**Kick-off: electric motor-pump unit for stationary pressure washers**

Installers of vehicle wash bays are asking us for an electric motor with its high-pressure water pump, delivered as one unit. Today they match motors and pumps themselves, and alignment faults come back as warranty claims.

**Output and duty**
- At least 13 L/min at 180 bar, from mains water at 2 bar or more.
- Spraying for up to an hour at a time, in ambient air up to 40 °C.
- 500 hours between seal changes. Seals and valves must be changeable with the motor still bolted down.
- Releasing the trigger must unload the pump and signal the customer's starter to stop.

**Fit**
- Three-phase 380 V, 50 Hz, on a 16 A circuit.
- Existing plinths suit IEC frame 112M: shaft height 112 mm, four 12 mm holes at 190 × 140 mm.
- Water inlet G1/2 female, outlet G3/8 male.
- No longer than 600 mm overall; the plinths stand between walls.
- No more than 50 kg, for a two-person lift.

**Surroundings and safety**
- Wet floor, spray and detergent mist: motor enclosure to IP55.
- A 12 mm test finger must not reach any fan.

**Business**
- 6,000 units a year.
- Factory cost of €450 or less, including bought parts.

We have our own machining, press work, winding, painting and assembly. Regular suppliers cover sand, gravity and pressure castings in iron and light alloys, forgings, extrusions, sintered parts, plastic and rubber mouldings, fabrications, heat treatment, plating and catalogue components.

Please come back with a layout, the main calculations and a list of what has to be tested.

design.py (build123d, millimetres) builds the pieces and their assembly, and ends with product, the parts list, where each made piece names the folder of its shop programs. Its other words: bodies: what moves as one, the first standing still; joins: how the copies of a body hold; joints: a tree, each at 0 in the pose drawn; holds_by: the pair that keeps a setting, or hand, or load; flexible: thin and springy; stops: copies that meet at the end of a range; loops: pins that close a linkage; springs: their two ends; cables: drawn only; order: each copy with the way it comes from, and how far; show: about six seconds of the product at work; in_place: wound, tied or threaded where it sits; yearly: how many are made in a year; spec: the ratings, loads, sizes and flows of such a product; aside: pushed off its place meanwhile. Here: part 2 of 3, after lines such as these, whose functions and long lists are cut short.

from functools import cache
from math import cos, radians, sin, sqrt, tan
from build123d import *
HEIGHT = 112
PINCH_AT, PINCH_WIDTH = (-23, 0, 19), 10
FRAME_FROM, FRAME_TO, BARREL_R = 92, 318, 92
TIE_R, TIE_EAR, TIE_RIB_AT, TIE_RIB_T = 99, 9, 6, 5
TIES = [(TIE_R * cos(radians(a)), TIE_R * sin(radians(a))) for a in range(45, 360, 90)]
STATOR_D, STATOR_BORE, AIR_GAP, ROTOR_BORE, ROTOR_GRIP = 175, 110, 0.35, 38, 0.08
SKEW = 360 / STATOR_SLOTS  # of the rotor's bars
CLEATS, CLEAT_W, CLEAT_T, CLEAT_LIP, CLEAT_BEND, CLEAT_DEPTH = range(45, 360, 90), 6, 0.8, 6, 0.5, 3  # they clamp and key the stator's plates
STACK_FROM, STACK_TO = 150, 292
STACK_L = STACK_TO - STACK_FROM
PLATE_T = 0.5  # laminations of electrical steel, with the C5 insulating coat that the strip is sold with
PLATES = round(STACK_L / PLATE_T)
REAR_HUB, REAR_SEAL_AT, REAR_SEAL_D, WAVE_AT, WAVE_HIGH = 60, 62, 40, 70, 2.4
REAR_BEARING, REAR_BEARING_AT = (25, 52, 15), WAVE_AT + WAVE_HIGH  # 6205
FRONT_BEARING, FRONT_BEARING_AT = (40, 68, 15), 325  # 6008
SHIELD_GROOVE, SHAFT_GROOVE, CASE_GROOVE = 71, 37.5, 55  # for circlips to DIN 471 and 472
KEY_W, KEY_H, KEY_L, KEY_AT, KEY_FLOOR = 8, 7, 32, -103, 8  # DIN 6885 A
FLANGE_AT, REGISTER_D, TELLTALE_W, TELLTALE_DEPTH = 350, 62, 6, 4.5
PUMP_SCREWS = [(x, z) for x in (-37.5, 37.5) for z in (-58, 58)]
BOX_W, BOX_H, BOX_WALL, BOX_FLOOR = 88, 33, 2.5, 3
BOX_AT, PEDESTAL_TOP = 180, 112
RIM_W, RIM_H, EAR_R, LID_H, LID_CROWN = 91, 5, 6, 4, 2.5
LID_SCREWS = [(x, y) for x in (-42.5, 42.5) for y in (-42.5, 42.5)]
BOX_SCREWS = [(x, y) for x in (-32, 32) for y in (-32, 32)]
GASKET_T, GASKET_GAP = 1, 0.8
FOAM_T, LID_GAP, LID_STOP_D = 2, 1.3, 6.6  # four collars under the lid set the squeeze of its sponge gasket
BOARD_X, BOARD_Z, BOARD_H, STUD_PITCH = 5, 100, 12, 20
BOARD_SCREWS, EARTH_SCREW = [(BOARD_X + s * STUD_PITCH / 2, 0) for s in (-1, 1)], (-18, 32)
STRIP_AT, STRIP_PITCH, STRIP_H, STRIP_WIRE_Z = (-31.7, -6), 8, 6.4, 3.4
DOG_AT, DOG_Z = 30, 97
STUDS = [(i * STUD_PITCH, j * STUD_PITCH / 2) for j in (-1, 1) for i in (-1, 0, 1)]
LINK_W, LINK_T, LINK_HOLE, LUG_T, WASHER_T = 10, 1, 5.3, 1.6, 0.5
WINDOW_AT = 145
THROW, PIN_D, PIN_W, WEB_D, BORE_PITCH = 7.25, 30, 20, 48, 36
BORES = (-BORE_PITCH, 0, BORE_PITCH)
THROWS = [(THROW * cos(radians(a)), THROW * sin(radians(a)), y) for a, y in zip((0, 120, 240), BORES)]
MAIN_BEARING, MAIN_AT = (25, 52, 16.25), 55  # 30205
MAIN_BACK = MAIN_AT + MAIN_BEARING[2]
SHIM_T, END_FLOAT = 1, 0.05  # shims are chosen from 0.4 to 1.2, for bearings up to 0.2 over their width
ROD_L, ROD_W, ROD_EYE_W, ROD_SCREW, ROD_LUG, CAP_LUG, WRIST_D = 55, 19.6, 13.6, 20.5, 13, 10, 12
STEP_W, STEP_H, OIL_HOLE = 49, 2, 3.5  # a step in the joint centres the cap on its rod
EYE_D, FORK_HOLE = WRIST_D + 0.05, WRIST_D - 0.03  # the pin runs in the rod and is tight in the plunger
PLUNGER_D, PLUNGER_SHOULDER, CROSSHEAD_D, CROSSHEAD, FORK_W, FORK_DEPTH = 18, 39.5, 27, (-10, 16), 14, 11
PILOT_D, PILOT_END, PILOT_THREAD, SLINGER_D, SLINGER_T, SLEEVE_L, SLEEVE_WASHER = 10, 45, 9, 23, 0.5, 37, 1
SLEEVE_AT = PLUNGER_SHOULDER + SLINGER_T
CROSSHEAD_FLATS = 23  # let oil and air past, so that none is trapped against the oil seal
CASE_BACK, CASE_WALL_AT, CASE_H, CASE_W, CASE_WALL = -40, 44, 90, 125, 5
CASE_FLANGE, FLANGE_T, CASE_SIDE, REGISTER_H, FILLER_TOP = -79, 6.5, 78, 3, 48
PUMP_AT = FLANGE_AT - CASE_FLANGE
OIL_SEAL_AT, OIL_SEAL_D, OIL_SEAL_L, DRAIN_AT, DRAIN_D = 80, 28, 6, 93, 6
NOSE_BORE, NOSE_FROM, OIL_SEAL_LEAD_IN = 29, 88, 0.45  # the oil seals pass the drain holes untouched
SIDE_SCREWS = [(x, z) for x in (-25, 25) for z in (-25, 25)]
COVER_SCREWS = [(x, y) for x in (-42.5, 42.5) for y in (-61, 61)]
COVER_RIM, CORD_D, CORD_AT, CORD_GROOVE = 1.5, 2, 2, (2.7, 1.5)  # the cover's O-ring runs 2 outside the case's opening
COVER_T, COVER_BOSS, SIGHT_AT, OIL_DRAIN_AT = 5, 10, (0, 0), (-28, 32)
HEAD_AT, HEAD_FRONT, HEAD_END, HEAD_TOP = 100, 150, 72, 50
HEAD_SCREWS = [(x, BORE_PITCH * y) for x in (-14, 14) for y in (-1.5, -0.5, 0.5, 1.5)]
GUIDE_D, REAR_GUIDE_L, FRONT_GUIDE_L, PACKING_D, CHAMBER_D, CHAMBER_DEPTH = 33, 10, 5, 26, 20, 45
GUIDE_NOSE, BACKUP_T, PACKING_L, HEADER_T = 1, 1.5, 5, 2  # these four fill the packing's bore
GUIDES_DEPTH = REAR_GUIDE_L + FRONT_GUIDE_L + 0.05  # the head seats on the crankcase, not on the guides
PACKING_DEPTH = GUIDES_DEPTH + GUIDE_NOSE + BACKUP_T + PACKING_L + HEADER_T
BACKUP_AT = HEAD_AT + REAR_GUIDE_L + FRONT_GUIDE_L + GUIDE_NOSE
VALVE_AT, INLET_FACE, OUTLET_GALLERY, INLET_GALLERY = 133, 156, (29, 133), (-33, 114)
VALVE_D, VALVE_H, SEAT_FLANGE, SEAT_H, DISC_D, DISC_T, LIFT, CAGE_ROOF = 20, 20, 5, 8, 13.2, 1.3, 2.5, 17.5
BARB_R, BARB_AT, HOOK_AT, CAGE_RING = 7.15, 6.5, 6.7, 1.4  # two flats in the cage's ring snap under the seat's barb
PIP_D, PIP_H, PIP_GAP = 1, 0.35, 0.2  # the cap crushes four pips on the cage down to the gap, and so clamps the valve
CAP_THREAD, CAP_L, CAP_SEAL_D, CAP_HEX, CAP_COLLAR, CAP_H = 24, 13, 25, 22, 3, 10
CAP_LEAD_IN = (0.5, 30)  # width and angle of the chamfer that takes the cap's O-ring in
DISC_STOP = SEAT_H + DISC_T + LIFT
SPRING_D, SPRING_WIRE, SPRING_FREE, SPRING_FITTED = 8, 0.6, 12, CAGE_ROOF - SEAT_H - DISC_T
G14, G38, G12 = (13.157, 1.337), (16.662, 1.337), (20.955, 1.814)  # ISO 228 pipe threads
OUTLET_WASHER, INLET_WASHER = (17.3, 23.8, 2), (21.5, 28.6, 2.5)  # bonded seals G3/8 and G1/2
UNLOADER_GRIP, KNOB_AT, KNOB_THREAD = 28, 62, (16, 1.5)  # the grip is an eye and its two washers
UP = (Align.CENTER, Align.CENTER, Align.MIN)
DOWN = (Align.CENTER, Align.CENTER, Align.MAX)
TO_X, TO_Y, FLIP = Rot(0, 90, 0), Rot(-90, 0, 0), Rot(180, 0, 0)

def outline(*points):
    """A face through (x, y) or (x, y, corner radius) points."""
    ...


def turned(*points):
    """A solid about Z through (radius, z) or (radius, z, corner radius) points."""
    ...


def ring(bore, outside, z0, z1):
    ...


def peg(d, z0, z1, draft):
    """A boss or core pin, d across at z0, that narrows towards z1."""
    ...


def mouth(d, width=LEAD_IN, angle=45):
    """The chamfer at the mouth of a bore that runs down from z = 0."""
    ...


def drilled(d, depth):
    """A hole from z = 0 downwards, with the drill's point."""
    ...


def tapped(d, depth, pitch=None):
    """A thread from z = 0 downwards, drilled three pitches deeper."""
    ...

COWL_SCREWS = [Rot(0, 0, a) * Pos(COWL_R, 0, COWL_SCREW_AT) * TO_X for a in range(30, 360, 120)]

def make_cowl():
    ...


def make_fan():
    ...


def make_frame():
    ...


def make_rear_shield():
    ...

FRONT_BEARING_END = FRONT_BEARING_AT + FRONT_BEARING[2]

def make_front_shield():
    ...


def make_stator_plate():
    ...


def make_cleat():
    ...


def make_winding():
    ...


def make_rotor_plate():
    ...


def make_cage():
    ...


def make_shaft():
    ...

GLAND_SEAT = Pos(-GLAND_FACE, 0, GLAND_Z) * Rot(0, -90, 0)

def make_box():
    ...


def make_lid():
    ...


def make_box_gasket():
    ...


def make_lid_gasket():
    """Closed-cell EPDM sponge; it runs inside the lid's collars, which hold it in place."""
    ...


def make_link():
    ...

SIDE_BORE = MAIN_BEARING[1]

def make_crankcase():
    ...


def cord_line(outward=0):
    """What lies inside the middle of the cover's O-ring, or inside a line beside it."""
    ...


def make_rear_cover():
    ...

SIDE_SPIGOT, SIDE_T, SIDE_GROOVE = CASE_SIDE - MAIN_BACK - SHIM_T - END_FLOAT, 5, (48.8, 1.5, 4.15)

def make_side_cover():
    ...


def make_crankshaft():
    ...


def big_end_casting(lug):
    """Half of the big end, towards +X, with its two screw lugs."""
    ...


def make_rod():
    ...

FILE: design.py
def cap_casting():
    with BuildPart() as cap:
        add(big_end_casting(CAP_LUG))
        with BuildSketch():  # ears that embrace the rod
            with Locations(*[((CAP_LUG - STEP_H) / 2 - 1, s * (STEP_W / 2 + 1.25)) for s in (-1, 1)]):
                RectangleRounded(CAP_LUG + STEP_H - 2, 4, 1)
        extrude(amount=4.8, both=True, taper=2.6)
    return cap.part

def make_rod_cap():
    with BuildPart() as cap:
        add(cap_casting())
        Box(2 * STEP_H, STEP_W, 2 * ROD_W, align=(Align.MAX, Align.CENTER, Align.CENTER), mode=Mode.SUBTRACT)
        Hole(PIN_D / 2)
        with Locations(TO_X):
            Hole(OIL_HOLE / 2)  # dips into the sump, on the side that carries no load
        with Locations(*[Pos(0, s * ROD_SCREW) * TO_X for s in (-1, 1)]):
            add([ring(0, 5.3, 0, CAP_LUG), ring(0, 9, CAP_LUG, PIN_D)], mode=Mode.SUBTRACT)
    return cap.part


PLUNGER_LINE = [(CROSSHEAD_D / 2 - 0.025, CROSSHEAD[0]), (CROSSHEAD_D / 2 - 0.025, CROSSHEAD[1] - 0.5), (CROSSHEAD_D / 2 - 0.5, CROSSHEAD[1]),
                (PLUNGER_D / 2, CROSSHEAD[1]), (PLUNGER_D / 2, PLUNGER_SHOULDER - 1.5), (PLUNGER_D / 2 - 0.6, PLUNGER_SHOULDER),
                (PILOT_D / 2 - 0.02, PLUNGER_SHOULDER), (PILOT_D / 2 - 0.02, PILOT_END)]


def make_plunger():
    """The crosshead and its rod, which carries the ceramic sleeve on a pilot."""
    with BuildPart() as plunger:
        add(turned((0, CROSSHEAD[0]), *PLUNGER_LINE, (0, PILOT_END)))
        add(Pos(0, 0, PILOT_END) * tapped(6, PILOT_THREAD), mode=Mode.SUBTRACT)
        Box(2 * CROSSHEAD_D, CROSSHEAD_FLATS, 3 * PILOT_END, mode=Mode.INTERSECT)
        with Locations((0, 0, FORK_DEPTH)):
            Box(2 * CROSSHEAD_D, FORK_W, CROSSHEAD_D, align=DOWN, mode=Mode.SUBTRACT)
        with Locations(TO_Y):
            Hole(FORK_HOLE / 2)
    return plunger.part


def make_slinger():
    """Throws off water that creeps along the sleeve, before it reaches the oil seal."""
    return ring(PILOT_D + 0.2, SLINGER_D, 0, SLINGER_T)


OUTLET_PORTS = [Pos(HEAD_TOP, y, VALVE_AT) * TO_X for y in BORES]
INLET_PORTS = [Pos(INLET_GALLERY[0], y, INLET_FACE) for y in BORES]
GALLERIES = ((OUTLET_GALLERY, 10, G38), (INLET_GALLERY, 12, G12))
PORT_DEPTH, PASSAGE_DEPTH, CAP_TAP_DEPTH, CAP_SEAL_DEPTH, RELIEF_DEPTH = 13, 76, 14, 2.8, 27.2
WEEP_FROM, WEEP_WAY, WEEP_D, WEEP_DEPTH = Vector(-GUIDE_D / 2, 0, HEAD_AT + REAR_GUIDE_L + 1.5), Vector(-1, 0, 0.5).normalized(), 3, 16


@cache
def head_forging():
    top, end, low = HEAD_TOP + 1, HEAD_END + 2.5, INLET_GALLERY[0] - 17.5
    body = outline((low, -end, 5), (23, -end, 6), (23, end, 6), (low, end, 5))
    with BuildPart() as head:
        for length in (HEAD_AT - 1 - VALVE_AT, HEAD_FRONT + 1 - VALVE_AT):
            with BuildSketch(Plane.XY.offset(VALVE_AT)):
                add(body)
            extrude(amount=length, taper=3)
        fillet(head.edges().group_by(Axis.Z)[0] + head.edges().group_by(Axis.Z)[-1], 2.5)
        with Locations(*[Pos(0, y, VALVE_AT) * TO_X for y in BORES]):
            add(turned((0, 15), (16.5, 15), (16.5, top + 0.6, 1.5), (0, top + 1.5)))
        with Locations(Pos(OUTLET_GALLERY[0], 0, VALVE_AT) * TO_Y):
            add(turned((0, -end - 0.4), (13.5, -end + 0.4, 1.5), (13.5, end - 0.4, 1.5), (0, end + 0.4)))
        with Locations(*[(INLET_GALLERY[0], y) for y in BORES]):
            add(turned((0, VALVE_AT), (16.8, VALVE_AT), (15.5, INLET_FACE + 1, 1.5), (0, INLET_FACE + 1)))
    return head.part


def valve_pocket():
    with BuildPart() as pocket:
        add(ring(0, VALVE_D, -CAP_L - VALVE_H, 0))
        add(drilled(CAP_THREAD - 1.5, RELIEF_DEPTH))  # takes the seat's O-ring past the cross holes
        add(ring(0, CAP_THREAD, -CAP_TAP_DEPTH, 0))
        add([ring(0, CAP_SEAL_D, -CAP_SEAL_DEPTH, 1), mouth(CAP_SEAL_D, *CAP_LEAD_IN)])
    return pocket.part


def make_head():
    with BuildPart() as head:
        add(head_forging())
        with Locations((HEAD_TOP, 0, HEAD_AT)):  # all the faces that seal are milled
            Box(200, 2 * HEAD_END, INLET_FACE - HEAD_AT, align=(Align.MAX, Align.CENTER, Align.MIN), mode=Mode.INTERSECT)
        guides = HEAD_AT + GUIDES_DEPTH
        with Locations(*[(0, y) for y in BORES]):
            add([ring(0, GUIDE_D, HEAD_AT, guides), ring(0, PACKING_D, guides, HEAD_AT + PACKING_DEPTH), ring(0, CHAMBER_D, guides, HEAD_AT + CHAMBER_DEPTH)], mode=Mode.SUBTRACT)
            add([Pos(0, 0, z) * FLIP * mouth(d) for z, d in ((HEAD_AT, GUIDE_D), (guides, PACKING_D))], mode=Mode.SUBTRACT)
            add(Plane(WEEP_FROM, z_dir=-WEEP_WAY).location * ring(0, WEEP_D, -WEEP_DEPTH, 2), mode=Mode.SUBTRACT)
        with Locations(*OUTLET_PORTS):
            add([valve_pocket(), drilled(10, PASSAGE_DEPTH)], mode=Mode.SUBTRACT)
        with Locations(*INLET_PORTS):
            add([valve_pocket(), drilled(10, INLET_FACE - INLET_GALLERY[1])], mode=Mode.SUBTRACT)
        for (x, z), d, (thread, pitch) in GALLERIES:
            with Locations(*[Pos(x, s * HEAD_END, z) * Rot(-90 * s, 0, 0) for s in (-1, 1)]):
                add([tapped(thread, PORT_DEPTH, pitch), drilled(d, HEAD_END)], mode=Mode.SUBTRACT)
        with Locations(*HEAD_SCREWS):
            add([ring(0, 9, HEAD_AT, HEAD_FRONT), ring(0, 14, HEAD_FRONT, INLET_FACE)], mode=Mode.SUBTRACT)
    return head.part


GUIDE_R, GUIDE_BORE, LOW_SEAL_AT = GUIDE_D / 2 - 0.025, PLUNGER_D + 0.2, 4.5
REAR_GUIDE_GROOVE, FRONT_GUIDE_GROOVE, SEEP_HOLE_AT = (GUIDE_D - 2.4, 2.2, 4.2), (GUIDE_D - 2, 0, 3), 2
GUIDE_SPIGOT_D, GUIDE_SPIGOT, GUIDE_NOSE_D = NOSE_BORE - 0.05, 3, PACKING_D - 0.05  # the spigot centres the head on the crankcase
SKIRT_BORE, SKIRT_D, SKIRT_FLOOR, SKIRT_END = SLINGER_D + 2, OIL_SEAL_D - 1, 3, OIL_SEAL_AT + OIL_SEAL_L + 0.1 - HEAD_AT  # the skirt keeps the oil seal in its seat
SKIRT_HOLES = [Rot(0, 0, a) * Pos(SKIRT_D / 2, 0, DRAIN_AT - HEAD_AT) * TO_X for a in range(0, 360, 90)]


def make_rear_guide():
    d, low, high = REAR_GUIDE_GROOVE
    with BuildPart() as guide:
        add([ring(GUIDE_BORE, 2 * GUIDE_R, 0, REAR_GUIDE_L), ring(GUIDE_BORE, GUIDE_SPIGOT_D, -GUIDE_SPIGOT, 0), ring(GUIDE_BORE, SKIRT_D, SKIRT_END, 0)])
        add([ring(0, PACKING_D, LOW_SEAL_AT, REAR_GUIDE_L), ring(0, SKIRT_BORE, SKIRT_END, SKIRT_FLOOR), ring(d, GUIDE_D, low, high)], mode=Mode.SUBTRACT)
        with Locations(*SKIRT_HOLES):
            Cylinder(DRAIN_D / 2, 3, align=DOWN, mode=Mode.SUBTRACT)
    return guide.part


def make_front_guide():
    d, low, high = FRONT_GUIDE_GROOVE
    with BuildPart() as guide:
        add([ring(GUIDE_BORE, 2 * GUIDE_R, 0, FRONT_GUIDE_L), ring(GUIDE_BORE, GUIDE_NOSE_D, 0, FRONT_GUIDE_L + GUIDE_NOSE)])  # the nose bridges the bore's chamfer
        add(ring(d, GUIDE_D, low, high), mode=Mode.SUBTRACT)
        with Locations(Pos(0, 0, SEEP_HOLE_AT) * TO_X):
            Cylinder(1, GUIDE_D, align=DOWN, mode=Mode.SUBTRACT)  # leads seepage back to the inlet
    return guide.part


SEAT_R, SEAT_BORE, SEAT_NECK, SEAT_NECK_L, SEAT_NOSE = VALVE_D / 2 - 0.04, 10, 16.8, 2.8, 13.2
BARB = [(SEAT_NOSE / 2, SEAT_H), (BARB_R, BARB_AT + 0.3), (BARB_R, BARB_AT)]


def make_valve_seat():
    return turned((SEAT_BORE / 2, 0), (SEAT_NECK / 2, 0), (SEAT_NECK / 2, SEAT_NECK_L), (SEAT_R, SEAT_NECK_L), (SEAT_R, SEAT_FLANGE), (SEAT_NOSE / 2, SEAT_FLANGE),
                  (SEAT_NOSE / 2, BARB_AT), *BARB[::-1], (SEAT_BORE / 2, SEAT_H))


def make_valve_disc():
    return ring(0, DISC_D, 0, DISC_T)


def make_valve_spring():
    return ring(SPRING_D - 2 * SPRING_WIRE, SPRING_D, 0, SPRING_FITTED)


def valve_cage_room():
    """The post in it guides the spring and stops the disc. Between its two flats the ring has room to go oval as it snaps on."""
    with BuildPart() as room:
        add(turned((0, SEAT_FLANGE), (BARB_R + 0.1, SEAT_FLANGE), (BARB_R - 0.2, CAGE_ROOF), (3.25, CAGE_ROOF), (3.1, DISC_STOP), (0, DISC_STOP)))
        Box(2 * HOOK_AT, VALVE_D, VALVE_H, align=UP, mode=Mode.INTERSECT)
        with BuildSketch(Plane.XY.offset(SEAT_FLANGE)):
            with GridLocations(0, 5.4, 1, 2):
                Circle(5)
        extrude(amount=CAGE_RING)
    return room.part


def make_valve_cage():
    top = VALVE_H - PIP_GAP
    with BuildPart() as cage:
        with BuildSketch(Plane.XY.offset(SEAT_FLANGE)):
            with PolarLocations(0, 2, 45, 180):
                Rectangle(VALVE_D, 3)
        extrude(amount=top - SEAT_FLANGE, taper=1)
        add(peg(VALVE_D - 0.4, SEAT_FLANGE, top, 1), mode=Mode.INTERSECT)
        add([peg(VALVE_D - 0.4, SEAT_FLANGE, SEAT_FLANGE + CAGE_RING, 1), peg(13, CAGE_ROOF, top, 1), ring(0, SPRING_D, DISC_STOP, CAGE_ROOF)])
        add([valve_cage_room(), peg(3.2, top, DISC_STOP + 1.5, 1)], mode=Mode.SUBTRACT)
        with Locations((0, 0, top)), PolarLocations(8.2, 4, 45):
            Cone(PIP_D / 2, 0, PIP_H, align=UP)
    return cage.part


CAP_RELIEF, CAP_COLLAR_D = 21.7, 29


def make_valve_cap():
    r = CAP_THREAD / 2
    with BuildPart() as cap:
        add(turned((0, -CAP_L), (r - 1.2, -CAP_L), (r, 1.2 - CAP_L), (r, -3), (CAP_RELIEF / 2, -3), (CAP_RELIEF / 2, 0), (CAP_COLLAR_D / 2, 0), (CAP_COLLAR_D / 2, CAP_COLLAR), (0, CAP_COLLAR)))
        with BuildSketch(Plane.XY.offset(CAP_COLLAR)):
            RegularPolygon(CAP_HEX / 2, 6, major_radius=False)
        extrude(amount=CAP_H - CAP_COLLAR)
    return cap.part

# ---------------------------------------------------------------- bought parts
def hexagon(flats, z0, z1):
    with BuildPart() as bar:
        with BuildSketch(Plane.XY.offset(z0)):
            RegularPolygon(flats / 2, 6, major_radius=False)
        extrude(amount=z1 - z0)
        r = 0.58 * flats
        add(turned((0, z0), (r, z0), (r, z1 - 0.06 * flats), (0.48 * flats, z1), (0, z1)), mode=Mode.INTERSECT)
    return bar.part


def make_cap_screw(d, length):
    head, key = {5: (8.5, 4), 6: (10, 5), 8: (13, 6)}[d]
    with BuildPart() as screw:
        add(turned((0, -length), (d / 2 - 0.6, -length), (d / 2, 0.6 - length), (d / 2, 0), (head / 2, 0), (head / 2, d, 0.1 * d), (0, d)))
        add(hexagon(key, 0.45 * d, 2 * d), mode=Mode.SUBTRACT)
    return screw.part


def make_pan_screw(d, length):
    head = {2.5: 2.1, 4: 3.1}[d]
    with BuildPart() as screw:
        add(turned((0, -length), (0.4 * d, -length), (d / 2, 0.1 * d - length), (d / 2, 0), (d, 0), (d, head, 0.45 * d), (0, head)))
        with Locations(*[Pos(0, 0, head) * Rot(0, 0, a) for a in (0, 90)]):
            Box(d, 0.22 * d, 0.9 * d, mode=Mode.SUBTRACT)
    return screw.part


def make_dog_screw():
    with BuildPart() as screw:
        add([ring(0, 6, -9, 0), ring(0, 4, -12, -9)])
        add(hexagon(3, -3.5, 1), mode=Mode.SUBTRACT)
    return screw.part


def make_lid_screw():
    with BuildPart() as screw:
        add(turned((0, -12), (2, -12), (2, -2.48), (4.48, 0), (0, 0)))
        add(hexagon(2.5, -1.8, 1), mode=Mode.SUBTRACT)
    return screw.part


def make_nut(nylon=False):
    with BuildPart() as nut:
        add(hexagon(8, 0, 4.7))
        if nylon:
            add(peg(7.5, 4.7, 6.2, 20))
        Hole(2.5)
    return nut.part


def make_ball_rings(bore, outside, width):
    parting = bore + 0.32 * (outside - bore)
    with BuildPart() as inner:
        add(turned((bore / 2, 0, 1), (parting / 2, 0), (parting / 2, width), (bore / 2, width, 1)))
        add(ring(bore, parting + 2, 0.3 * width, 0.7 * width))
    with BuildPart() as outer:
        add(turned((parting / 2 + 0.05, 0), (outside / 2, 0, 1), (outside / 2, width, 1), (parting / 2 + 0.05, width)))
        add(ring(bore, parting + 2.1, 0.3 * width - 0.02, 0.7 * width + 0.02), mode=Mode.SUBTRACT)
    return inner.part, outer.part


def make_taper_rings():
    """Cone with its rollers, and cup; the cup's back is at z = 0."""
    bore, outside, width = MAIN_BEARING
    cone = turned((bore / 2, 1.25), (20.75, 1.25), (23.4, 12), (23.4, 13.5), (19.5, 13.5), (19.5, width), (bore / 2, width, 1))
    return cone, turned((20.48, 0), (outside / 2, 0, 1), (outside / 2, 13), (23.69, 13))


def make_spring_washer(d):
    return ring(d + 0.3, {4: 9, 5: 10, 8: 15}[d], 0, WASHER_T)


def make_wave_washer():
    """Drawn 0.3 into the bearing that it presses; its free height is 3.5."""
    wave = (WAVE_HIGH + 0.3 - 0.6) / 2
    rims = [Edge.make_spline([(r * cos(radians(a)), r * sin(radians(a)), wave + wave * cos(radians(3 * a))) for a in range(0, 360, 10)], periodic=True) for r in (21.75, 25.8)]
    with BuildPart() as washer:
        extrude(Face.make_surface_from_curves(*rims), amount=0.6, dir=(0, 0, 1))
    return washer.part


def make_circlip(groove, width, thickness):
    """Drawn in its groove; the width is negative for a bore."""
    with BuildPart() as clip:
        add(ring(*sorted((groove, groove + 2 * width)), 0, thickness))
        Box(6, groove, 3 * thickness, align=(Align.CENTER, Align.MIN, Align.CENTER), mode=Mode.SUBTRACT)
    return clip.part


def make_lip_seal(bore, outside, width):
    r, rim = bore / 2, outside / 2
    return turned((r + 1.5, 0), (rim, 0), (rim, width), (rim - 1.5, width), (rim - 1.5, 2), (r + 2.4, 2), (r + 2.4, width - 0.4), (r + 1.4, width - 0.4), (r - 0.25, 0.72 * width), (r + 1.4, 2))


def make_packing():
    """Drawn free: its lips stand into the plunger and the bore."""
    r, rim = PLUNGER_D / 2, PACKING_D / 2
    return turned((r + 0.1, 0), (rim - 0.1, 0), (rim + 0.3, 4.1), (rim - 0.3, 5), (rim - 1.2, 5), (r + 2, 2.8), (r + 1.2, 5), (r + 0.3, 5), (r - 0.3, 4.1))


def make_o_ring(bore, cord):
    return Torus((bore + cord) / 2, cord / 2)


def make_cover_ring():
    """An O-ring as it lies in the cover's groove."""
    line = cord_line().wire()
    with BuildPart() as cord:
        with BuildSketch(Plane(line @ 0, z_dir=line % 0)):
            Circle(CORD_D / 2)
        sweep(path=line)
    return cord.part


def make_header_ring():
    """Its ridge lies between the packing's lips."""
    r, rim = PLUNGER_D / 2, PACKING_D / 2
    return turned((r + 0.2, 0), (r + 1.3, 0), (r + 1.8, -1.4), (r + 2.2, -1.4), (r + 2.7, 0), (rim - 0.1, 0), (rim - 0.1, HEADER_T), (r + 0.2, HEADER_T))


def make_sleeve():
    r, socket = PLUNGER_D / 2, PILOT_END - SLEEVE_AT + 1
    return turned((PILOT_D / 2, 0), (r, 0), (r, SLEEVE_L - 1), (r - 0.5, SLEEVE_L), (3.2, SLEEVE_L), (3.2, socket), (PILOT_D / 2, socket))


def make_plunger_screw():
    with BuildPart() as screw:
        add([ring(0, 6, -40, 0), hexagon(10, 0, 4)])
    return screw.part


def make_key():
    with BuildPart() as key:
        with BuildSketch(Plane.YZ):
            SlotOverall(KEY_L, KEY_W, rotation=90)
        extrude(amount=KEY_H)
    return key.part


def make_board():
    with BuildPart() as board:
        with BuildSketch():
            RectangleRounded(58, 38, 4)
        extrude(amount=BOARD_H)
        with Locations(*[(x - BOARD_X, y, BOARD_H) for x, y in BOARD_SCREWS]):
            CounterBoreHole(2.25, 4.5, BOARD_H - 6)
    return board.part


def make_stud():
    return turned((0, 0), (5, 0), (5, 1), (2.5, 1), (2.5, 14), (0, 14))


def make_lug(d):
    with BuildPart() as lug:
        add(ring(d + 0.3, 2 * d, 0, LUG_T))
        with Locations((d - 1, 0, 0)):
            Box(5, 4, LUG_T, align=(Align.MIN, Align.CENTER, Align.MIN))
        add(Pos(0, 0, 2.1) * TO_X * ring(2.6, 4.2, d + 3, d + 10))
    return lug.part


def make_strip():
    with BuildPart() as strip:
        Box(13, 5, 2.5, align=UP)
        with GridLocations(STRIP_PITCH, 0, 2, 1):
            Box(STRIP_PITCH - 1, 16.5, STRIP_H, align=UP)
            with GridLocations(0, 8.4, 1, 2):
                Cylinder(3, 13, align=UP)
            with Locations(Pos(0, 0, STRIP_WIRE_Z) * TO_Y):
                Hole(1.4)
        Hole(1.35)
    return strip.part


def make_gland():
    with BuildPart() as gland:
        add(turned((0, -8), (10, -8), (10, 0), (12.5, 0), (12.5, 1.5), (10, 1.5), (10, 14), (11.5, 14), (11.5, 27, 5), (0, 27)))
        add([hexagon(23, 1.5, 6.5), hexagon(23, 11, 21.5)])
        Hole(6)
    return gland.part


def make_plug(thread, collar, flats, length=12):
    with BuildPart() as plug:
        add(turned((0, -length), (thread / 2, -length), (thread / 2, 0), (collar / 2, 0), (collar / 2, 3), (0, 3)))
        add(hexagon(flats, 3, 9))
    return plug.part


def make_filler():
    with BuildPart() as filler:
        add(make_plug(G38[0], 22, 19, 9))
        add(turned((0, 9), (8, 9), (8, 16, 2), (0, 16)))
    return filler.part


def make_hollow_bolt(thread, flats):
    length = UNLOADER_GRIP + 10
    with BuildPart() as bolt:
        add([ring(0, thread, -length, 0), hexagon(flats, 0, 8)])
        add(ring(0, thread - 7, -length, -6), mode=Mode.SUBTRACT)
        with Locations(Pos(0, 0, -UNLOADER_GRIP / 2) * TO_X):
            Cylinder(4.5, thread + 1, mode=Mode.SUBTRACT)
    return bolt.part


COLUMN_AT, OUTLET_AT, OUTLET_TIP, INLET_AT, INLET_TIP = 121, 29, 178, -38, 156


def make_unloader():
    """The body with its switch; outlet G3/8 male, inlet G1/2 female."""
    with BuildPart() as body:
        with Locations(Pos(0, 0, COLUMN_AT) * TO_X):
            add([ring(0, 22.5, -52, KNOB_AT), hexagon(24, 48, 57), ring(0, KNOB_THREAD[0], KNOB_AT, KNOB_AT + 30)])
        for ((x, z), _, (thread, _)), (_, _, washer) in zip(GALLERIES, (OUTLET_WASHER, INLET_WASHER)):
            with Locations(Pos(x, 0, z) * TO_Y):
                Cylinder(thread / 2 + 5.5, UNLOADER_GRIP - 2 * washer)
        with Locations((OUTLET_AT, 0)):
            add([ring(0, 22, VALVE_AT, 150), hexagon(22, 147, 155), ring(0, 19, 155, OUTLET_TIP - 12), ring(0, G38[0], 155, OUTLET_TIP)])
        with Locations((INLET_AT, 0)):
            add([ring(0, 22, INLET_GALLERY[1], 140), hexagon(27, 136, INLET_TIP)])
        with Locations((0, 0, 104)):
            Box(22, 20, 22)  # microswitch housing
        for (x, z), _, (thread, _) in GALLERIES:
            with Locations(Pos(x, 0, z) * TO_Y):
                add([ring(0, thread + 0.2, -UNLOADER_GRIP, UNLOADER_GRIP), ring(0, thread + 5, -6, 6)], mode=Mode.SUBTRACT)
        with Locations((OUTLET_AT, 0)):
            add(ring(0, 9, VALVE_AT, OUTLET_TIP), mode=Mode.SUBTRACT)
        with Locations((INLET_AT, 0)):
            add([ring(0, 14, INLET_GALLERY[1] + 3, INLET_TIP), ring(0, G12[0], INLET_TIP - 14, INLET_TIP)], mode=Mode.SUBTRACT)
    return body.part


def make_knob():
    with BuildPart() as knob:
        add(turned((KNOB_THREAD[0] / 2, 0), (20, 0), (19, 54, 30), (14, 72, 4), (0, 72), (0, 30), (KNOB_THREAD[0] / 2, 30)))
        with Locations((0, 0, 8)):
            with PolarLocations(21, 12):
                Cylinder(3, 70, align=UP, mode=Mode.SUBTRACT)
    return knob.part


# ---------------------------------------------------------------- places
SHAFT = Pos(0, 0, HEIGHT) * TO_Y
CLEAT_PLACES = [SHAFT * Rot(0, 0, a - 90) * Pos(0, STATOR_D / 2 - CLEAT_DEPTH + 0.3 + CLEAT_T, STACK_FROM + STACK_L / 2) * Rot(90, 0, 0) for a in CLEATS]
PEDESTAL = Pos(0, BOX_AT, HEIGHT)
BOX = PEDESTAL * Pos(0, 0, PEDESTAL_TOP + GASKET_GAP)
LID = BOX * Pos(0, 0, BOX_H + LID_GAP)
BOARD = PEDESTAL * Pos(BOARD_X, 0, BOARD_Z)
STUD_PLACES = [BOARD * Pos(x, y, BOARD_H) * Rot(0, 0, 90 if y > 0 else -90) for x, y in STUDS]
SUPPLY_LUGS = [at * Pos(0, 0, 1 + LUG_T + LINK_T) * Rot(0, 0, -30) for at in STUD_PLACES[:3]]
NUT_SEATS = [at * Pos(0, 0, 1 + LINK_T + LUG_T * (2 if y < 0 else 1)) for at, (_, y) in zip(STUD_PLACES, STUDS)]
EARTH = PEDESTAL * Pos(*EARTH_SCREW, BOARD_Z) * Rot(0, 0, 225)
STRIP = PEDESTAL * Pos(*STRIP_AT, BOARD_Z)
PUMP = Pos(0, PUMP_AT, HEIGHT) * Rot(0, -90, 0)
CRANK = SHAFT * Pos(0, 0, PUMP_AT)
MAINS = [CRANK * Pos(0, 0, -MAIN_BACK), CRANK * Pos(0, 0, MAIN_BACK) * FLIP]
BORE_PLACES = [PUMP * Pos(0, y) for y in BORES]
PINS = [Vector(-b, y, -a) for a, b, y in THROWS]
WRISTS = [Vector(0, p.Y, p.Z + sqrt(ROD_L**2 - p.X**2)) for p in PINS]
RODS = [PUMP * Plane(p, w - p, (0, 1, 0)).location for p, w in zip(PINS, WRISTS)]
PORTS = [PUMP * at for at in INLET_PORTS + OUTLET_PORTS]
VALVES = [at * Pos(0, 0, -CAP_L - VALVE_H) for at in PORTS]
REAR_COVER = PUMP * Pos(0, 0, CASE_BACK) * FLIP
SIDE_COVER = PUMP * TO_Y * Pos(0, 0, CASE_SIDE)
UNLOADER = PUMP * Pos(0, -HEAD_END - UNLOADER_GRIP / 2)
KNOB = UNLOADER * Pos(KNOB_AT, 0, COLUMN_AT) * TO_X
NEAR_HIGH, NEAR_LOW = [PUMP * Pos(x, -HEAD_END, z) * Rot(90, 0, 0) for (x, z), _, _ in GALLERIES]
FAR_HIGH, FAR_LOW = [PUMP * Pos(x, HEAD_END, z) * TO_Y for (x, z), _, _ in GALLERIES]
FILLER = PUMP * TO_X * Pos(0, 0, FILLER_TOP)
PINCH = SHAFT * Pos(PINCH_AT) * Rot(90, 0, 0)


def up(place, z):
    return place * Pos(0, 0, z)


def copies(piece, places, z=0):
    return [up(place, z) * piece for place in places]


def pattern(place, points):
    return [place * Pos(point) for point in points]


if __name__ == "__main__":
    rear_inner, rear_outer = make_ball_rings(*REAR_BEARING)
    front_inner, front_outer = make_ball_rings(*FRONT_BEARING)
    cone, cup = make_taper_rings()
    stack = [up(SHAFT, STACK_FROM + k * PLATE_T) for k in range(PLATES)]
    skew = [at * Rot(0, 0, SKEW * (k + 0.5) / PLATES) for k, at in enumerate(stack)]
    plungers = pattern(PUMP, WRISTS)
    assembly = Compound(children=[
        Pos(0, 0, HEIGHT) * make_frame(),  # Frame-1
        *copies(make_stator_plate(), stack),  # Stator plate
        *copies(make_cleat(), CLEAT_PLACES),  # Cleat
        PEDESTAL * Pos(0, DOG_AT, DOG_Z) * make_dog_screw(),  # Stator screw-1
        SHAFT * make_winding(),  # Winding-1
        *copies(make_rotor_plate(), skew),  # Rotor plate
        stack[0] * make_cage(),  # Rotor cage-1
        SHAFT * make_shaft(),  # Shaft-1
        SHAFT * make_rear_shield(),  # Rear shield-1
        SHAFT * make_front_shield(),  # Front shield-1
        up(SHAFT, REAR_BEARING_AT) * rear_inner,  # Rear bearing inner ring-1
        up(SHAFT, REAR_BEARING_AT) * rear_outer,  # Rear bearing outer ring-1
        up(SHAFT, FRONT_BEARING_AT) * front_inner,  # Front bearing inner ring-1
        up(SHAFT, FRONT_BEARING_AT) * front_outer,  # Front bearing outer ring-1
        up(SHAFT, FRONT_BEARING_AT - 2.5) * make_circlip(SHIELD_GROOVE, -5, 2.5),  # Shield circlip-1
        up(SHAFT, FRONT_BEARING_END) * make_circlip(SHAFT_GROOVE, 4, 1.75),  # Shaft circlip-1
        up(SHAFT, WAVE_AT) * make_wave_washer(),  # Wave washer-1
        up(SHAFT, REAR_SEAL_AT) * make_lip_seal(25, REAR_SEAL_D, 7),  # Rear seal-1
        *copies(make_cap_screw(6, 245), pattern(SHAFT, TIES), FRAME_TO + TIE_EAR),  # Tie bolt
        SHAFT * make_fan(),  # Fan-1
        up(PINCH, PINCH_WIDTH / 2) * make_cap_screw(5, 20),  # Pinch screw-1
        up(PINCH * FLIP, PINCH_WIDTH / 2) * make_nut(nylon=True),  # Pinch nut-1
        SHAFT * make_cowl(),  # Cowl-1
        *copies(make_pan_screw(4, 8), [SHAFT * at for at in COWL_SCREWS]),  # Cowl screw
        BOARD * make_board(),  # Terminal board-1
        *copies(make_stud(), STUD_PLACES),  # Terminal stud
        *copies(make_pan_screw(4, 12), pattern(PEDESTAL, BOARD_SCREWS), BOARD_Z + 6),  # Board screw
        EARTH * make_lug(4),  # Earth lug-1
        up(EARTH, LUG_T) * make_spring_washer(4),  # Earth washer-1
        up(EARTH, LUG_T + WASHER_T) * make_pan_screw(4, 8),  # Earth screw-1
        STRIP * make_strip(),  # Protector strip-1
        up(STRIP, STRIP_H) * make_pan_screw(2.5, 12),  # Strip screw-1
        *copies(make_lug(5), STUD_PLACES, 1),  # Lug
        *copies(make_link(), pattern(BOARD, [(x, 0) for x, _ in STUDS[:3]]), BOARD_H + 1 + LUG_T),  # Link
        *copies(make_lug(5), SUPPLY_LUGS),  # Supply lug
        *copies(make_spring_washer(5), NUT_SEATS),  # Terminal washer
        *copies(make_nut(), NUT_SEATS, WASHER_T),  # Terminal nut
        up(PEDESTAL, PEDESTAL_TOP + (GASKET_GAP - GASKET_T) / 2) * make_box_gasket(),  # Box gasket-1
        BOX * make_box(),  # Terminal box-1
        *copies(make_pan_screw(4, 12), pattern(BOX, BOX_SCREWS), BOX_FLOOR),  # Box screw
        *copies(ring(4, 5, -8, 0), pattern(BOX, LID_SCREWS), BOX_H),  # Insert
        BOX * GLAND_SEAT * make_gland(),  # Cable gland-1
        up(BOX, BOX_H + (LID_GAP - FOAM_T) / 2) * make_lid_gasket(),  # Lid gasket-1
        LID * make_lid(),  # Lid-1
        *copies(make_lid_screw(), pattern(LID, LID_SCREWS), LID_H),  # Lid screw
        PUMP * make_crankcase(),  # Crankcase-1
        CRANK * make_crankshaft(),  # Crankshaft-1
        CRANK * Pos(KEY_FLOOR, 0, KEY_AT) * make_key(),  # Key-1
        *copies(cone, MAINS),  # Main bearing inner ring
        *copies(cup, MAINS),  # Main bearing outer ring
        up(CRANK, -MAIN_BACK - 2) * make_circlip(CASE_GROOVE, -4.5, 2),  # Case circlip-1
        up(CRANK, -MAIN_BACK - 2 - 7) * make_lip_seal(25, SIDE_BORE, 7),  # Crank seal-1
        up(CRANK, MAIN_BACK) * ring(42, SIDE_BORE - 0.1, 0, SHIM_T),  # Shim-1
        SIDE_COVER * make_side_cover(),  # Side cover-1
        up(SIDE_COVER, -sum(SIDE_GROOVE[1:]) / 2) * make_o_ring(48.5, 2),  # Side O-ring-1
        *copies(make_cap_screw(6, 16), pattern(SIDE_COVER, SIDE_SCREWS), SIDE_T),  # Side screw
        *copies(make_rod(), RODS),  # Connecting rod
        *copies(make_rod_cap(), [at * Rot(0, 0, 180) for at in RODS]),  # Rod cap
        *copies(make_cap_screw(5, 20), [at * Pos(0, s * ROD_SCREW) * Rot(0, -90, 0) for at in RODS for s in (-1, 1)], CAP_LUG),  # Rod screw
        *copies(make_plunger(), plungers),  # Plunger
        *copies(make_slinger(), plungers, PLUNGER_SHOULDER),  # Slinger
        *copies(make_sleeve(), plungers, SLEEVE_AT),  # Plunger sleeve
        *copies(ring(6.2, 10, 0, SLEEVE_WASHER), plungers, SLEEVE_AT + SLEEVE_L),  # Plunger washer
        *copies(make_plunger_screw(), plungers, SLEEVE_AT + SLEEVE_L + SLEEVE_WASHER),  # Plunger screw
        *copies(ring(0, WRIST_D + 0.015, 0, 22), [at * TO_Y for at in plungers], -11),  # Wrist pin
        *copies(make_lip_seal(PLUNGER_D, OIL_SEAL_D, OIL_SEAL_L), [at * FLIP for at in BORE_PLACES], -OIL_SEAL_AT - OIL_SEAL_L),  # Plunger oil seal
        up(REAR_COVER, CORD_GROOVE[1] / 2) * make_cover_ring(),  # Cover O-ring-1
        REAR_COVER * make_rear_cover(),  # Rear cover-1
        *copies(make_cap_screw(6, 16), pattern(REAR_COVER, COVER_SCREWS), COVER_T),  # Cover screw
        up(REAR_COVER * Pos(SIGHT_AT), COVER_BOSS) * make_plug(G12[0], 26, 22, 9),  # Sight glass-1
        up(REAR_COVER * Pos(OIL_DRAIN_AT), COVER_BOSS) * make_plug(G14[0], 18, 14, 9),  # Drain plug-1
        FILLER * make_filler(),  # Filler-1

        PUMP * make_head(),  # Pump head-1
        *copies(make_cap_screw(8, 65), pattern(PUMP, HEAD_SCREWS), HEAD_FRONT),  # Head screw
        *copies(make_rear_guide(), BORE_PLACES, HEAD_AT),  # Rear guide
        *copies(make_o_ring(30.5, 1.5), BORE_PLACES, HEAD_AT + sum(REAR_GUIDE_GROOVE[1:]) / 2),  # Guide O-ring
        *copies(make_packing(), BORE_PLACES, HEAD_AT + LOW_SEAL_AT),  # Low pressure seal
        *copies(make_front_guide(), BORE_PLACES, HEAD_AT + REAR_GUIDE_L),  # Front guide
        *copies(ring(PLUNGER_D + 0.02, PACKING_D, 0, BACKUP_T), BORE_PLACES, BACKUP_AT),  # Back-up ring
        *copies(make_packing(), BORE_PLACES, BACKUP_AT + BACKUP_T),  # High pressure seal
        *copies(make_header_ring(), BORE_PLACES, BACKUP_AT + BACKUP_T + PACKING_L),  # Header ring
        *copies(make_valve_seat(), VALVES),  # Valve seat
        *copies(make_o_ring(16.5, 2), VALVES, SEAT_NECK_L / 2),  # Seat O-ring
        *copies(make_valve_disc(), VALVES, SEAT_H),  # Valve disc
        *copies(make_valve_spring(), VALVES, SEAT_H + DISC_T),  # Valve spring
        *copies(make_valve_cage(), VALVES),  # Valve cage
        *copies(make_valve_cap(), PORTS),  # Valve cap
        *copies(make_o_ring(21.5, 2), PORTS, -CAP_SEAL_DEPTH / 2),  # Cap O-ring
        *copies(ring(*OUTLET_WASHER[:2], 0, OUTLET_WASHER[2]), [FAR_HIGH, NEAR_HIGH, up(NEAR_HIGH, UNLOADER_GRIP) * FLIP]),  # Outlet seal
        *copies(ring(*INLET_WASHER[:2], 0, INLET_WASHER[2]), [FAR_LOW, NEAR_LOW, up(NEAR_LOW, UNLOADER_GRIP) * FLIP]),  # Inlet seal
        up(FAR_HIGH, OUTLET_WASHER[2]) * make_plug(G38[0], 24, 19),  # Outlet plug-1
        up(FAR_LOW, INLET_WASHER[2]) * make_plug(G12[0], 28, 22),  # Inlet plug-1
        UNLOADER * make_unloader(),  # Unloader body-1
        KNOB * make_knob(),  # Unloader knob-1
        up(NEAR_HIGH, UNLOADER_GRIP) * make_hollow_bolt(G38[0], 24),  # Outlet bolt-1
        up(NEAR_LOW, UNLOADER_GRIP) * make_hollow_bolt(G12[0], 27),  # Inlet bolt-1
        *copies(make_spring_washer(8), pattern(SHAFT, PUMP_SCREWS), FLANGE_AT + FLANGE_T),  # Pump washer
        *copies(make_cap_screw(8, 20), pattern(SHAFT, PUMP_SCREWS), FLANGE_AT + FLANGE_T + WASHER_T),  # Pump screw
    ])


def made(folder, material, finish, **more):
    return {"folder": folder, "material": material, "finish": finish, **more}


def bought(name, material, finish, *threads):
    return {"bought": name, "material": material, "finish": finish, **({"threads": list(threads)} if threads else {})}


def thread(d, pitch, z0, z1, male=True, at=Pos()):
    return {"male": male, "d": d, "pitch": pitch, "from": point(at, z0), "to": point(at, z1)}


def point(place, z=0):
    return list(up(place, z).position)


def way(place, sign=1):
    return list((up(place, sign).position - place.position))


def named(name, count):
    return [f"{name}-{k + 1}" for k in range(count)]


def put(names, side, travel):
    return {"put": [names] if isinstance(names, str) else names, "from": side, "travel": travel}


CAST, SHEET, BRASS, NBR = "aluminium A380", "steel DC01", "brass C360", "rubber NBR"
RACE, SCREW, BOX_PLASTIC, CORE = "bearing steel 100Cr6", "bolt steel 23MnB4", "PA6-GF30 V0", "electrical steel M400-50A"
UNLOADER_NAME = "unloader valve 250 bar 25 L/min with bypass and total-stop microswitch"
BOARD_NAME = "motor terminal board 6 x M5, 690 V 25 A"
FRONT, REAR, TOP, BELOW, LEFT, RIGHT = [0, 1, 0], [0, -1, 0], [0, 0, 1], [0, 0, -1], [-1, 0, 0], [1, 0, 0]
STATOR, ROTOR = named("Stator plate", PLATES), named("Rotor plate", PLATES)
CYLINDERS, VALVE_NUMBERS = (1, 2, 3), range(1, 7)
SLEEVE_SET = ("Slinger", "Plunger sleeve", "Plunger washer", "Plunger screw")


def valves_at(angle):
    """While a plunger withdraws its inlet is open; while it advances, its outlet."""
    advancing = [sin(radians(angle + 120 * k)) > 0 for k in range(3)]
    return {f"valve {k + 1 + 3 * outlet}": LIFT * (advancing[k] == outlet) for k in range(3) for outlet in (False, True)}


def wire(d, colour, *run):
    return {"d": d, "finish": f"{colour} plastic", "through": [["frame", point(place), heading] for place, heading in run]}


def into_lug(lug, d):
    barrel = lug * Pos(0, 0, 2.1) * TO_X
    return up(barrel, d + 9), way(barrel, -1)


def through_window(x):
    """From the rear end turns up into the pedestal."""
    return [(Pos(x, WINDOW_AT - 1.5, HEIGHT + sqrt(78**2 - x**2)), TOP), (Pos(x, WINDOW_AT, HEIGHT + sqrt(BARREL_R**2 - x**2)), TOP)]


def winding_lead(stud, x, y):
    under_board = [(PEDESTAL * Pos(x + BOARD_X + 3, along, BARREL_R + 4), FRONT) for along in (-18, 22) if y > 0]
    return wire(2.5, "yellow", *through_window(0.7 * x + 0.3 * y), *under_board, into_lug(up(stud, 1), 5))


def protector_lead(side):
    pole = STRIP * Pos(side * STRIP_PITCH / 2, -5, STRIP_WIRE_Z)
    return wire(1.6, "white", *through_window(side - 20.5), (PEDESTAL * Pos(side - 24, -25, BARREL_R + 4), [-0.7, 0.7, 0.2]), (pole, FRONT))


def supply_cable():
    """Three phases, earth, and the pair by which the protector drops the starter. The starter with its overload relay and fuses
    is the installer's, and so is this cable, which is drawn only as far as the gland's mouth"""
    gland = BOX * GLAND_SEAT
    cores = [(gland * Pos(3.5 * cos(radians(a)), 3.5 * sin(radians(a)), -10), RIGHT) for a in range(0, 360, 60)]
    phases = [wire(3, colour, core, (lug * Pos(16, -6, 15), [0, -0.8, -0.6]), into_lug(lug, 5))
              for colour, core, lug in zip(("brown", "black", "grey"), (cores[4], cores[5], cores[0]), SUPPLY_LUGS)]
    earth = wire(3, "green and yellow", cores[1], (EARTH * Pos(24, 0, 12), BELOW), into_lug(EARTH, 4))
    pair = [wire(2, "red", core, (STRIP * Pos(s * STRIP_PITCH / 2, 15, 12), BELOW), (STRIP * Pos(s * STRIP_PITCH / 2, 5, STRIP_WIRE_Z), REAR)) for s, core in zip((-1, 1), cores[2:4])]
    return [wire(11.8, "black", (up(gland, 27), RIGHT), (up(gland, -10), RIGHT)), *phases, earth, *pair]


def switch_lead():
    """The three-core lead of the unloader's microswitch, drawn only as a stub; the installer takes it to the starter"""
    return wire(5, "black", (UNLOADER * Pos(10, 0, 99), TOP), (UNLOADER * Pos(40, 0, 99), TOP))


product = {
    "name": "Pressure washer monoblock",
    "yearly": 6000,
    "pieces": {
        "Frame": made("frame", CAST, "grey paint"),
        "Stator plate": made("stator_plate", CORE, "steel"),
        "Cleat": made("cleat", SHEET, "steel", flexible=True),
        "Rotor plate": made("rotor_plate", CORE, "steel"),
        "Rotor cage": made("rotor_cage", CAST, "aluminium"),
        "Shaft": made("shaft", "steel C45", "steel"),
        "Rear shield": made("rear_shield", CAST, "black paint"),
        "Front shield": made("front_shield", CAST, "grey paint"),
        "Fan": made("fan", "PP-GF30", "#e6e2d8 plastic"),
        "Cowl": made("cowl", SHEET, "#08090b paint"),
        "Link": made("link", "brass C260", "brass"),
        "Box gasket": made("box_gasket", NBR, "black rubber"),
        "Terminal box": made("terminal_box", BOX_PLASTIC, "#48484c plastic"),
        "Lid gasket": made("lid_gasket", "foam", "black rubber"),
        "Lid": made("lid", BOX_PLASTIC, "#48484c plastic"),
        "Crankcase": made("crankcase", CAST, "aluminium"),
        "Crankshaft": made("crankshaft", "alloy steel 42CrMo4", "steel"),
        "Side cover": made("side_cover", CAST, "aluminium"),
        "Connecting rod": made("connecting_rod", CAST, "aluminium"),
        "Rod cap": made("rod_cap", CAST, "aluminium"),
        "Plunger": made("plunger", "stainless steel 420", "stainless steel"),
        "Slinger": made("slinger", "brass C260", "brass"),
        "Rear cover": made("rear_cover", CAST, "aluminium"),
        "Pump head": made("pump_head", "brass CW617N", "nickel", threads=[thread(CAP_THREAD, 1.5, -CAP_SEAL_DEPTH, -CAP_TAP_DEPTH, False, at) for at in INLET_PORTS + OUTLET_PORTS]),
        "Rear guide": made("rear_guide", BRASS, "brass"),
        "Front guide": made("front_guide", BRASS, "brass"),
        "Valve seat": made("valve_seat", "stainless steel 303", "stainless steel"),
        "Valve disc": made("valve_disc", "stainless steel 420", "stainless steel"),
        "Valve spring": made("valve_spring", "stainless steel 304", "stainless steel"),
        "Valve cage": made("valve_cage", "acetal (POM)", "white plastic"),
        "Valve cap": made("valve_cap", BRASS, "brass", threads=[thread(CAP_THREAD, 1.5, -3, -CAP_L)]),
        "Winding": {**bought("enamelled copper wire, class F, in slot liners: 3-phase 4-pole winding 380 V 5.5 kW with 150 C thermal protector", "copper", "copper"), "grams": 4200},
        **{f"{end} bearing {part} ring": bought(name, RACE, "ground steel") for part in ("inner", "outer") for end, name in
           (("Rear", "BEARING 6205"), ("Front", "sealed ball bearing 6008, 40 x 68 x 15"), ("Main", "tapered roller bearing 30205 (25 x 52 x 16.25)"))},
        **{f"{place} circlip": {**bought(f"circlip {size}", "spring steel", "blackened steel"), "flexible": True} for place, size in
           (("Shield", "DIN 472, 68 x 2.5"), ("Shaft", "DIN 471, 40 x 1.75"), ("Case", "DIN 472, 52 x 2"))},
        "Wave washer": {**bought("wave spring washer for bearing 6205, 51.6 x 43.5 x 0.6, 100 N", "spring steel", "steel"), "flexible": True},
        "Shim": bought("shim ring 42 x 52 x 1, DIN 988", "spring steel", "steel"),
        "Stator screw": bought("dog-point set screw M6 x 12, ISO 4028, with locking patch", SCREW, "zinc steel", thread(6, 1, 0, -9)),
        "Rear seal": bought("rotary shaft seal 25 x 40 x 7, type A, nbr", NBR, "black rubber"),
        "Crank seal": bought("rotary shaft seal 25 x 52 x 7, type A, nbr", NBR, "black rubber"),
        "Plunger oil seal": bought("rod oil seal 18 x 28 x 6, nbr", NBR, "black rubber"),
        "Low pressure seal": bought("water U-cup 18 x 26 x 5, nbr", NBR, "black rubber"),
        "High pressure seal": bought("water packing 18 x 26 x 5, fabric-reinforced nbr U-cup, 250 bar", NBR, "black rubber"),
        "Back-up ring": bought("anti-extrusion ring 18 x 26 x 1.5, glass-filled PTFE", "PTFE", "white plastic"),
        "Header ring": bought("header ring for an 18 x 26 packing", "acetal (POM)", "black plastic"),
        "Plunger sleeve": {**bought("polished alumina plunger sleeve 18 x 37", "ceramic", "white plastic"), "grams": 31},
        "Plunger washer": bought("flat sealing ring DIN 7603 6 x 10 x 1, copper", "copper", "copper"),
        "Plunger screw": bought("hexagon bolt M6 x 40, stainless A4, with locking patch", "stainless steel 316", "stainless steel", thread(6, 1, -22, -40)),
        "Cover O-ring": bought("O-ring 122 x 2, nbr", NBR, "black rubber"),
        "Tie bolt": bought("socket-head tie bolt M6 x 245, 8.8", SCREW, "zinc steel", thread(6, 1, -225, -245)),
        "Pinch screw": {"bought": "ISO4762 M5x20"},
        "Pinch nut": {"bought": "ISO7040 M5"},
        "Cowl screw": bought("cross-recess pan-head screw M4 x 8, with locking patch", SCREW, "zinc steel", thread(4, 0.7, 0, -8)),
        "Terminal board": bought(BOARD_NAME, "bakelite", "#d8cfb8 plastic"),
        "Terminal stud": bought(BOARD_NAME, "brass C260", "brass", thread(5, 0.8, 14, 1)),
        "Board screw": {"bought": "ISO7045 M4x12"},
        "Earth screw": {"bought": "ISO7045 M4x8"},
        **{name: bought(f"bare ring terminal 2.5 mm2, M{d}", "copper", "tin") for name, d in (("Lug", 5), ("Supply lug", 5), ("Earth lug", 4))},
        **{f"{name} washer": {"bought": f"DIN137 M{d}"} for name, d in (("Earth", 4), ("Terminal", 5), ("Pump", 8))},
        "Protector strip": bought("terminal strip, 2 poles, 2.5 mm2, 450 V, 24 A", "PA6", "white plastic"),
        "Strip screw": {"bought": "ISO7045 M2.5x12"},
        "Terminal nut": {"bought": "ISO4032 M5", "finish": "brass"},
        "Box screw": {"bought": "ISO7045 M4x12"},
        "Insert": {"bought": "INSERT M4x8"},
        "Cable gland": bought("nylon cable gland M20 x 1.5, cable 7 to 13 mm, IP68", "PA6", "#3c3d42 plastic", thread(20, 1.5, 0, -8)),
        "Lid screw": {"bought": "ISO10642 M4x12"},
        "Key": bought("round-ended key 8 x 7 x 32, DIN 6885", "steel C45", "steel"),
        "Side O-ring": {"bought": "ORING 48.5x2"},
        "Guide O-ring": {"bought": "ORING 30.5x1.5"},
        "Seat O-ring": {"bought": "ORING 16.5x2"},
        "Cap O-ring": {"bought": "ORING 21.5x2"},
        "Side screw": {"bought": "ISO4762 M6x16"},
        "Cover screw": {"bought": "ISO4762 M6x16"},
        "Rod screw": bought("socket-head screw M5 x 20, 10.9, with locking patch", SCREW, "blackened steel", thread(5, 0.8, 0, -20)),
        "Head screw": {"bought": "ISO4762 M8x65"},
        "Pump screw": {"bought": "ISO4762 M8x20"},
        "Wrist pin": bought("hardened dowel pin 12 m6 x 22, steel, ISO 8734", RACE, "ground steel"),
        "Sight glass": bought("oil sight glass G1/2 with its seal", "PC", "clear", thread(*G12, 0, -9)),
        "Drain plug": bought("drain plug G1/4 with its seal", BRASS, "nickel", thread(*G14, 0, -9)),
        "Filler": bought("vented oil filler plug G3/8 with its seal", "PA6", "red plastic", thread(*G38, 0, -9)),
        "Outlet seal": bought("stainless bonded washer for G3/8, 17.3 x 23.8 x 2, 400 bar", "stainless steel 304", "steel"),
        "Inlet seal": bought("stainless bonded washer for G1/2, 21.5 x 28.6 x 2.5, 400 bar", "stainless steel 304", "steel"),
        "Outlet plug": bought("hexagon plug G3/8, brass, 400 bar", BRASS, "nickel", thread(*G38, 0, -12)),
        "Inlet plug": bought("hexagon plug G1/2, brass", BRASS, "nickel", thread(*G12, 0, -12)),
        "Unloader body": bought(UNLOADER_NAME, "brass CW617N", "nickel", thread(*G12, INLET_TIP, INLET_TIP - 14, False, Pos(INLET_AT, 0)),
                                thread(*G38, OUTLET_TIP - 12, OUTLET_TIP, True, Pos(OUTLET_AT, 0)), thread(*KNOB_THREAD, KNOB_AT, KNOB_AT + 30, True, Pos(0, 0, COLUMN_AT) * TO_X)),
        "Unloader knob": bought(UNLOADER_NAME, "PA6", "#d9776a plastic", thread(*KNOB_THREAD, 0, 30, False)),
        "Outlet bolt": bought("hollow bolt G3/8 x 38, 400 bar", "stainless steel 303", "stainless steel", thread(*G38, 2 - UNLOADER_GRIP, -UNLOADER_GRIP - 10)),
        "Inlet bolt": bought("hollow bolt G1/2 x 38", BRASS, "nickel", thread(*G12, 2 - UNLOADER_GRIP, -UNLOADER_GRIP - 10)),
    },
    "bodies": {
        "frame": ["Frame-1"],
        "rotor": ["Shaft-1", *ROTOR, "Rotor cage-1", "Rear bearing inner ring-1", "Front bearing inner ring-1", "Shaft circlip-1", "Fan-1", "Pinch screw-1", "Pinch nut-1",
                  "Crankshaft-1", "Key-1", *named("Main bearing inner ring", 2)],
        **{f"rod {k}": [f"Connecting rod-{k}", f"Rod cap-{k}", f"Rod screw-{2 * k - 1}", f"Rod screw-{2 * k}"] for k in CYLINDERS},
        **{f"plunger {k}": [f"{name}-{k}" for name in ("Plunger", "Wrist pin", *SLEEVE_SET)] for k in CYLINDERS},
        **{f"disc {k}": [f"Valve disc-{k}"] for k in VALVE_NUMBERS},
        "knob": ["Unloader knob-1"],
    },
    "joins": [
        *[[plate, "Frame-1", "press"] for plate in STATOR],
        *[[cleat, STATOR[0], "clamp"] for cleat in named("Cleat", len(CLEATS))],
        *[[plate, "Shaft-1", "press"] for plate in ROTOR],
        *[["Rotor cage-1", plate, "overmould"] for plate in ROTOR],
        ["Winding-1", STATOR[0], "tie"],  # it is wound through all the plates and varnished to them
        ["Rear bearing inner ring-1", "Shaft-1", "press"],
        ["Front bearing inner ring-1", "Shaft-1", "press"],
        ["Rear seal-1", "Rear shield-1", "press"],
        ["Shield circlip-1", "Front shield-1", "snap"],
        ["Shaft circlip-1", "Shaft-1", "snap"],
        ["Case circlip-1", "Crankcase-1", "snap"],
        ["Fan-1", "Shaft-1", "clamp"],
        *[[insert, "Terminal box-1", "press"] for insert in named("Insert", 4)],  # knurled, and melted in
        *[[cone, "Crankshaft-1", "press"] for cone in named("Main bearing inner ring", 2)],
        *[[seal, "Crankcase-1", "press"] for seal in ["Crank seal-1", *named("Plunger oil seal", 3)]],
        *[[f"Wrist pin-{k}", f"Plunger-{k}", "press"] for k in CYLINDERS],
        *[[f"Valve cage-{k}", f"Valve seat-{k}", "snap"] for k in VALVE_NUMBERS],
    ],
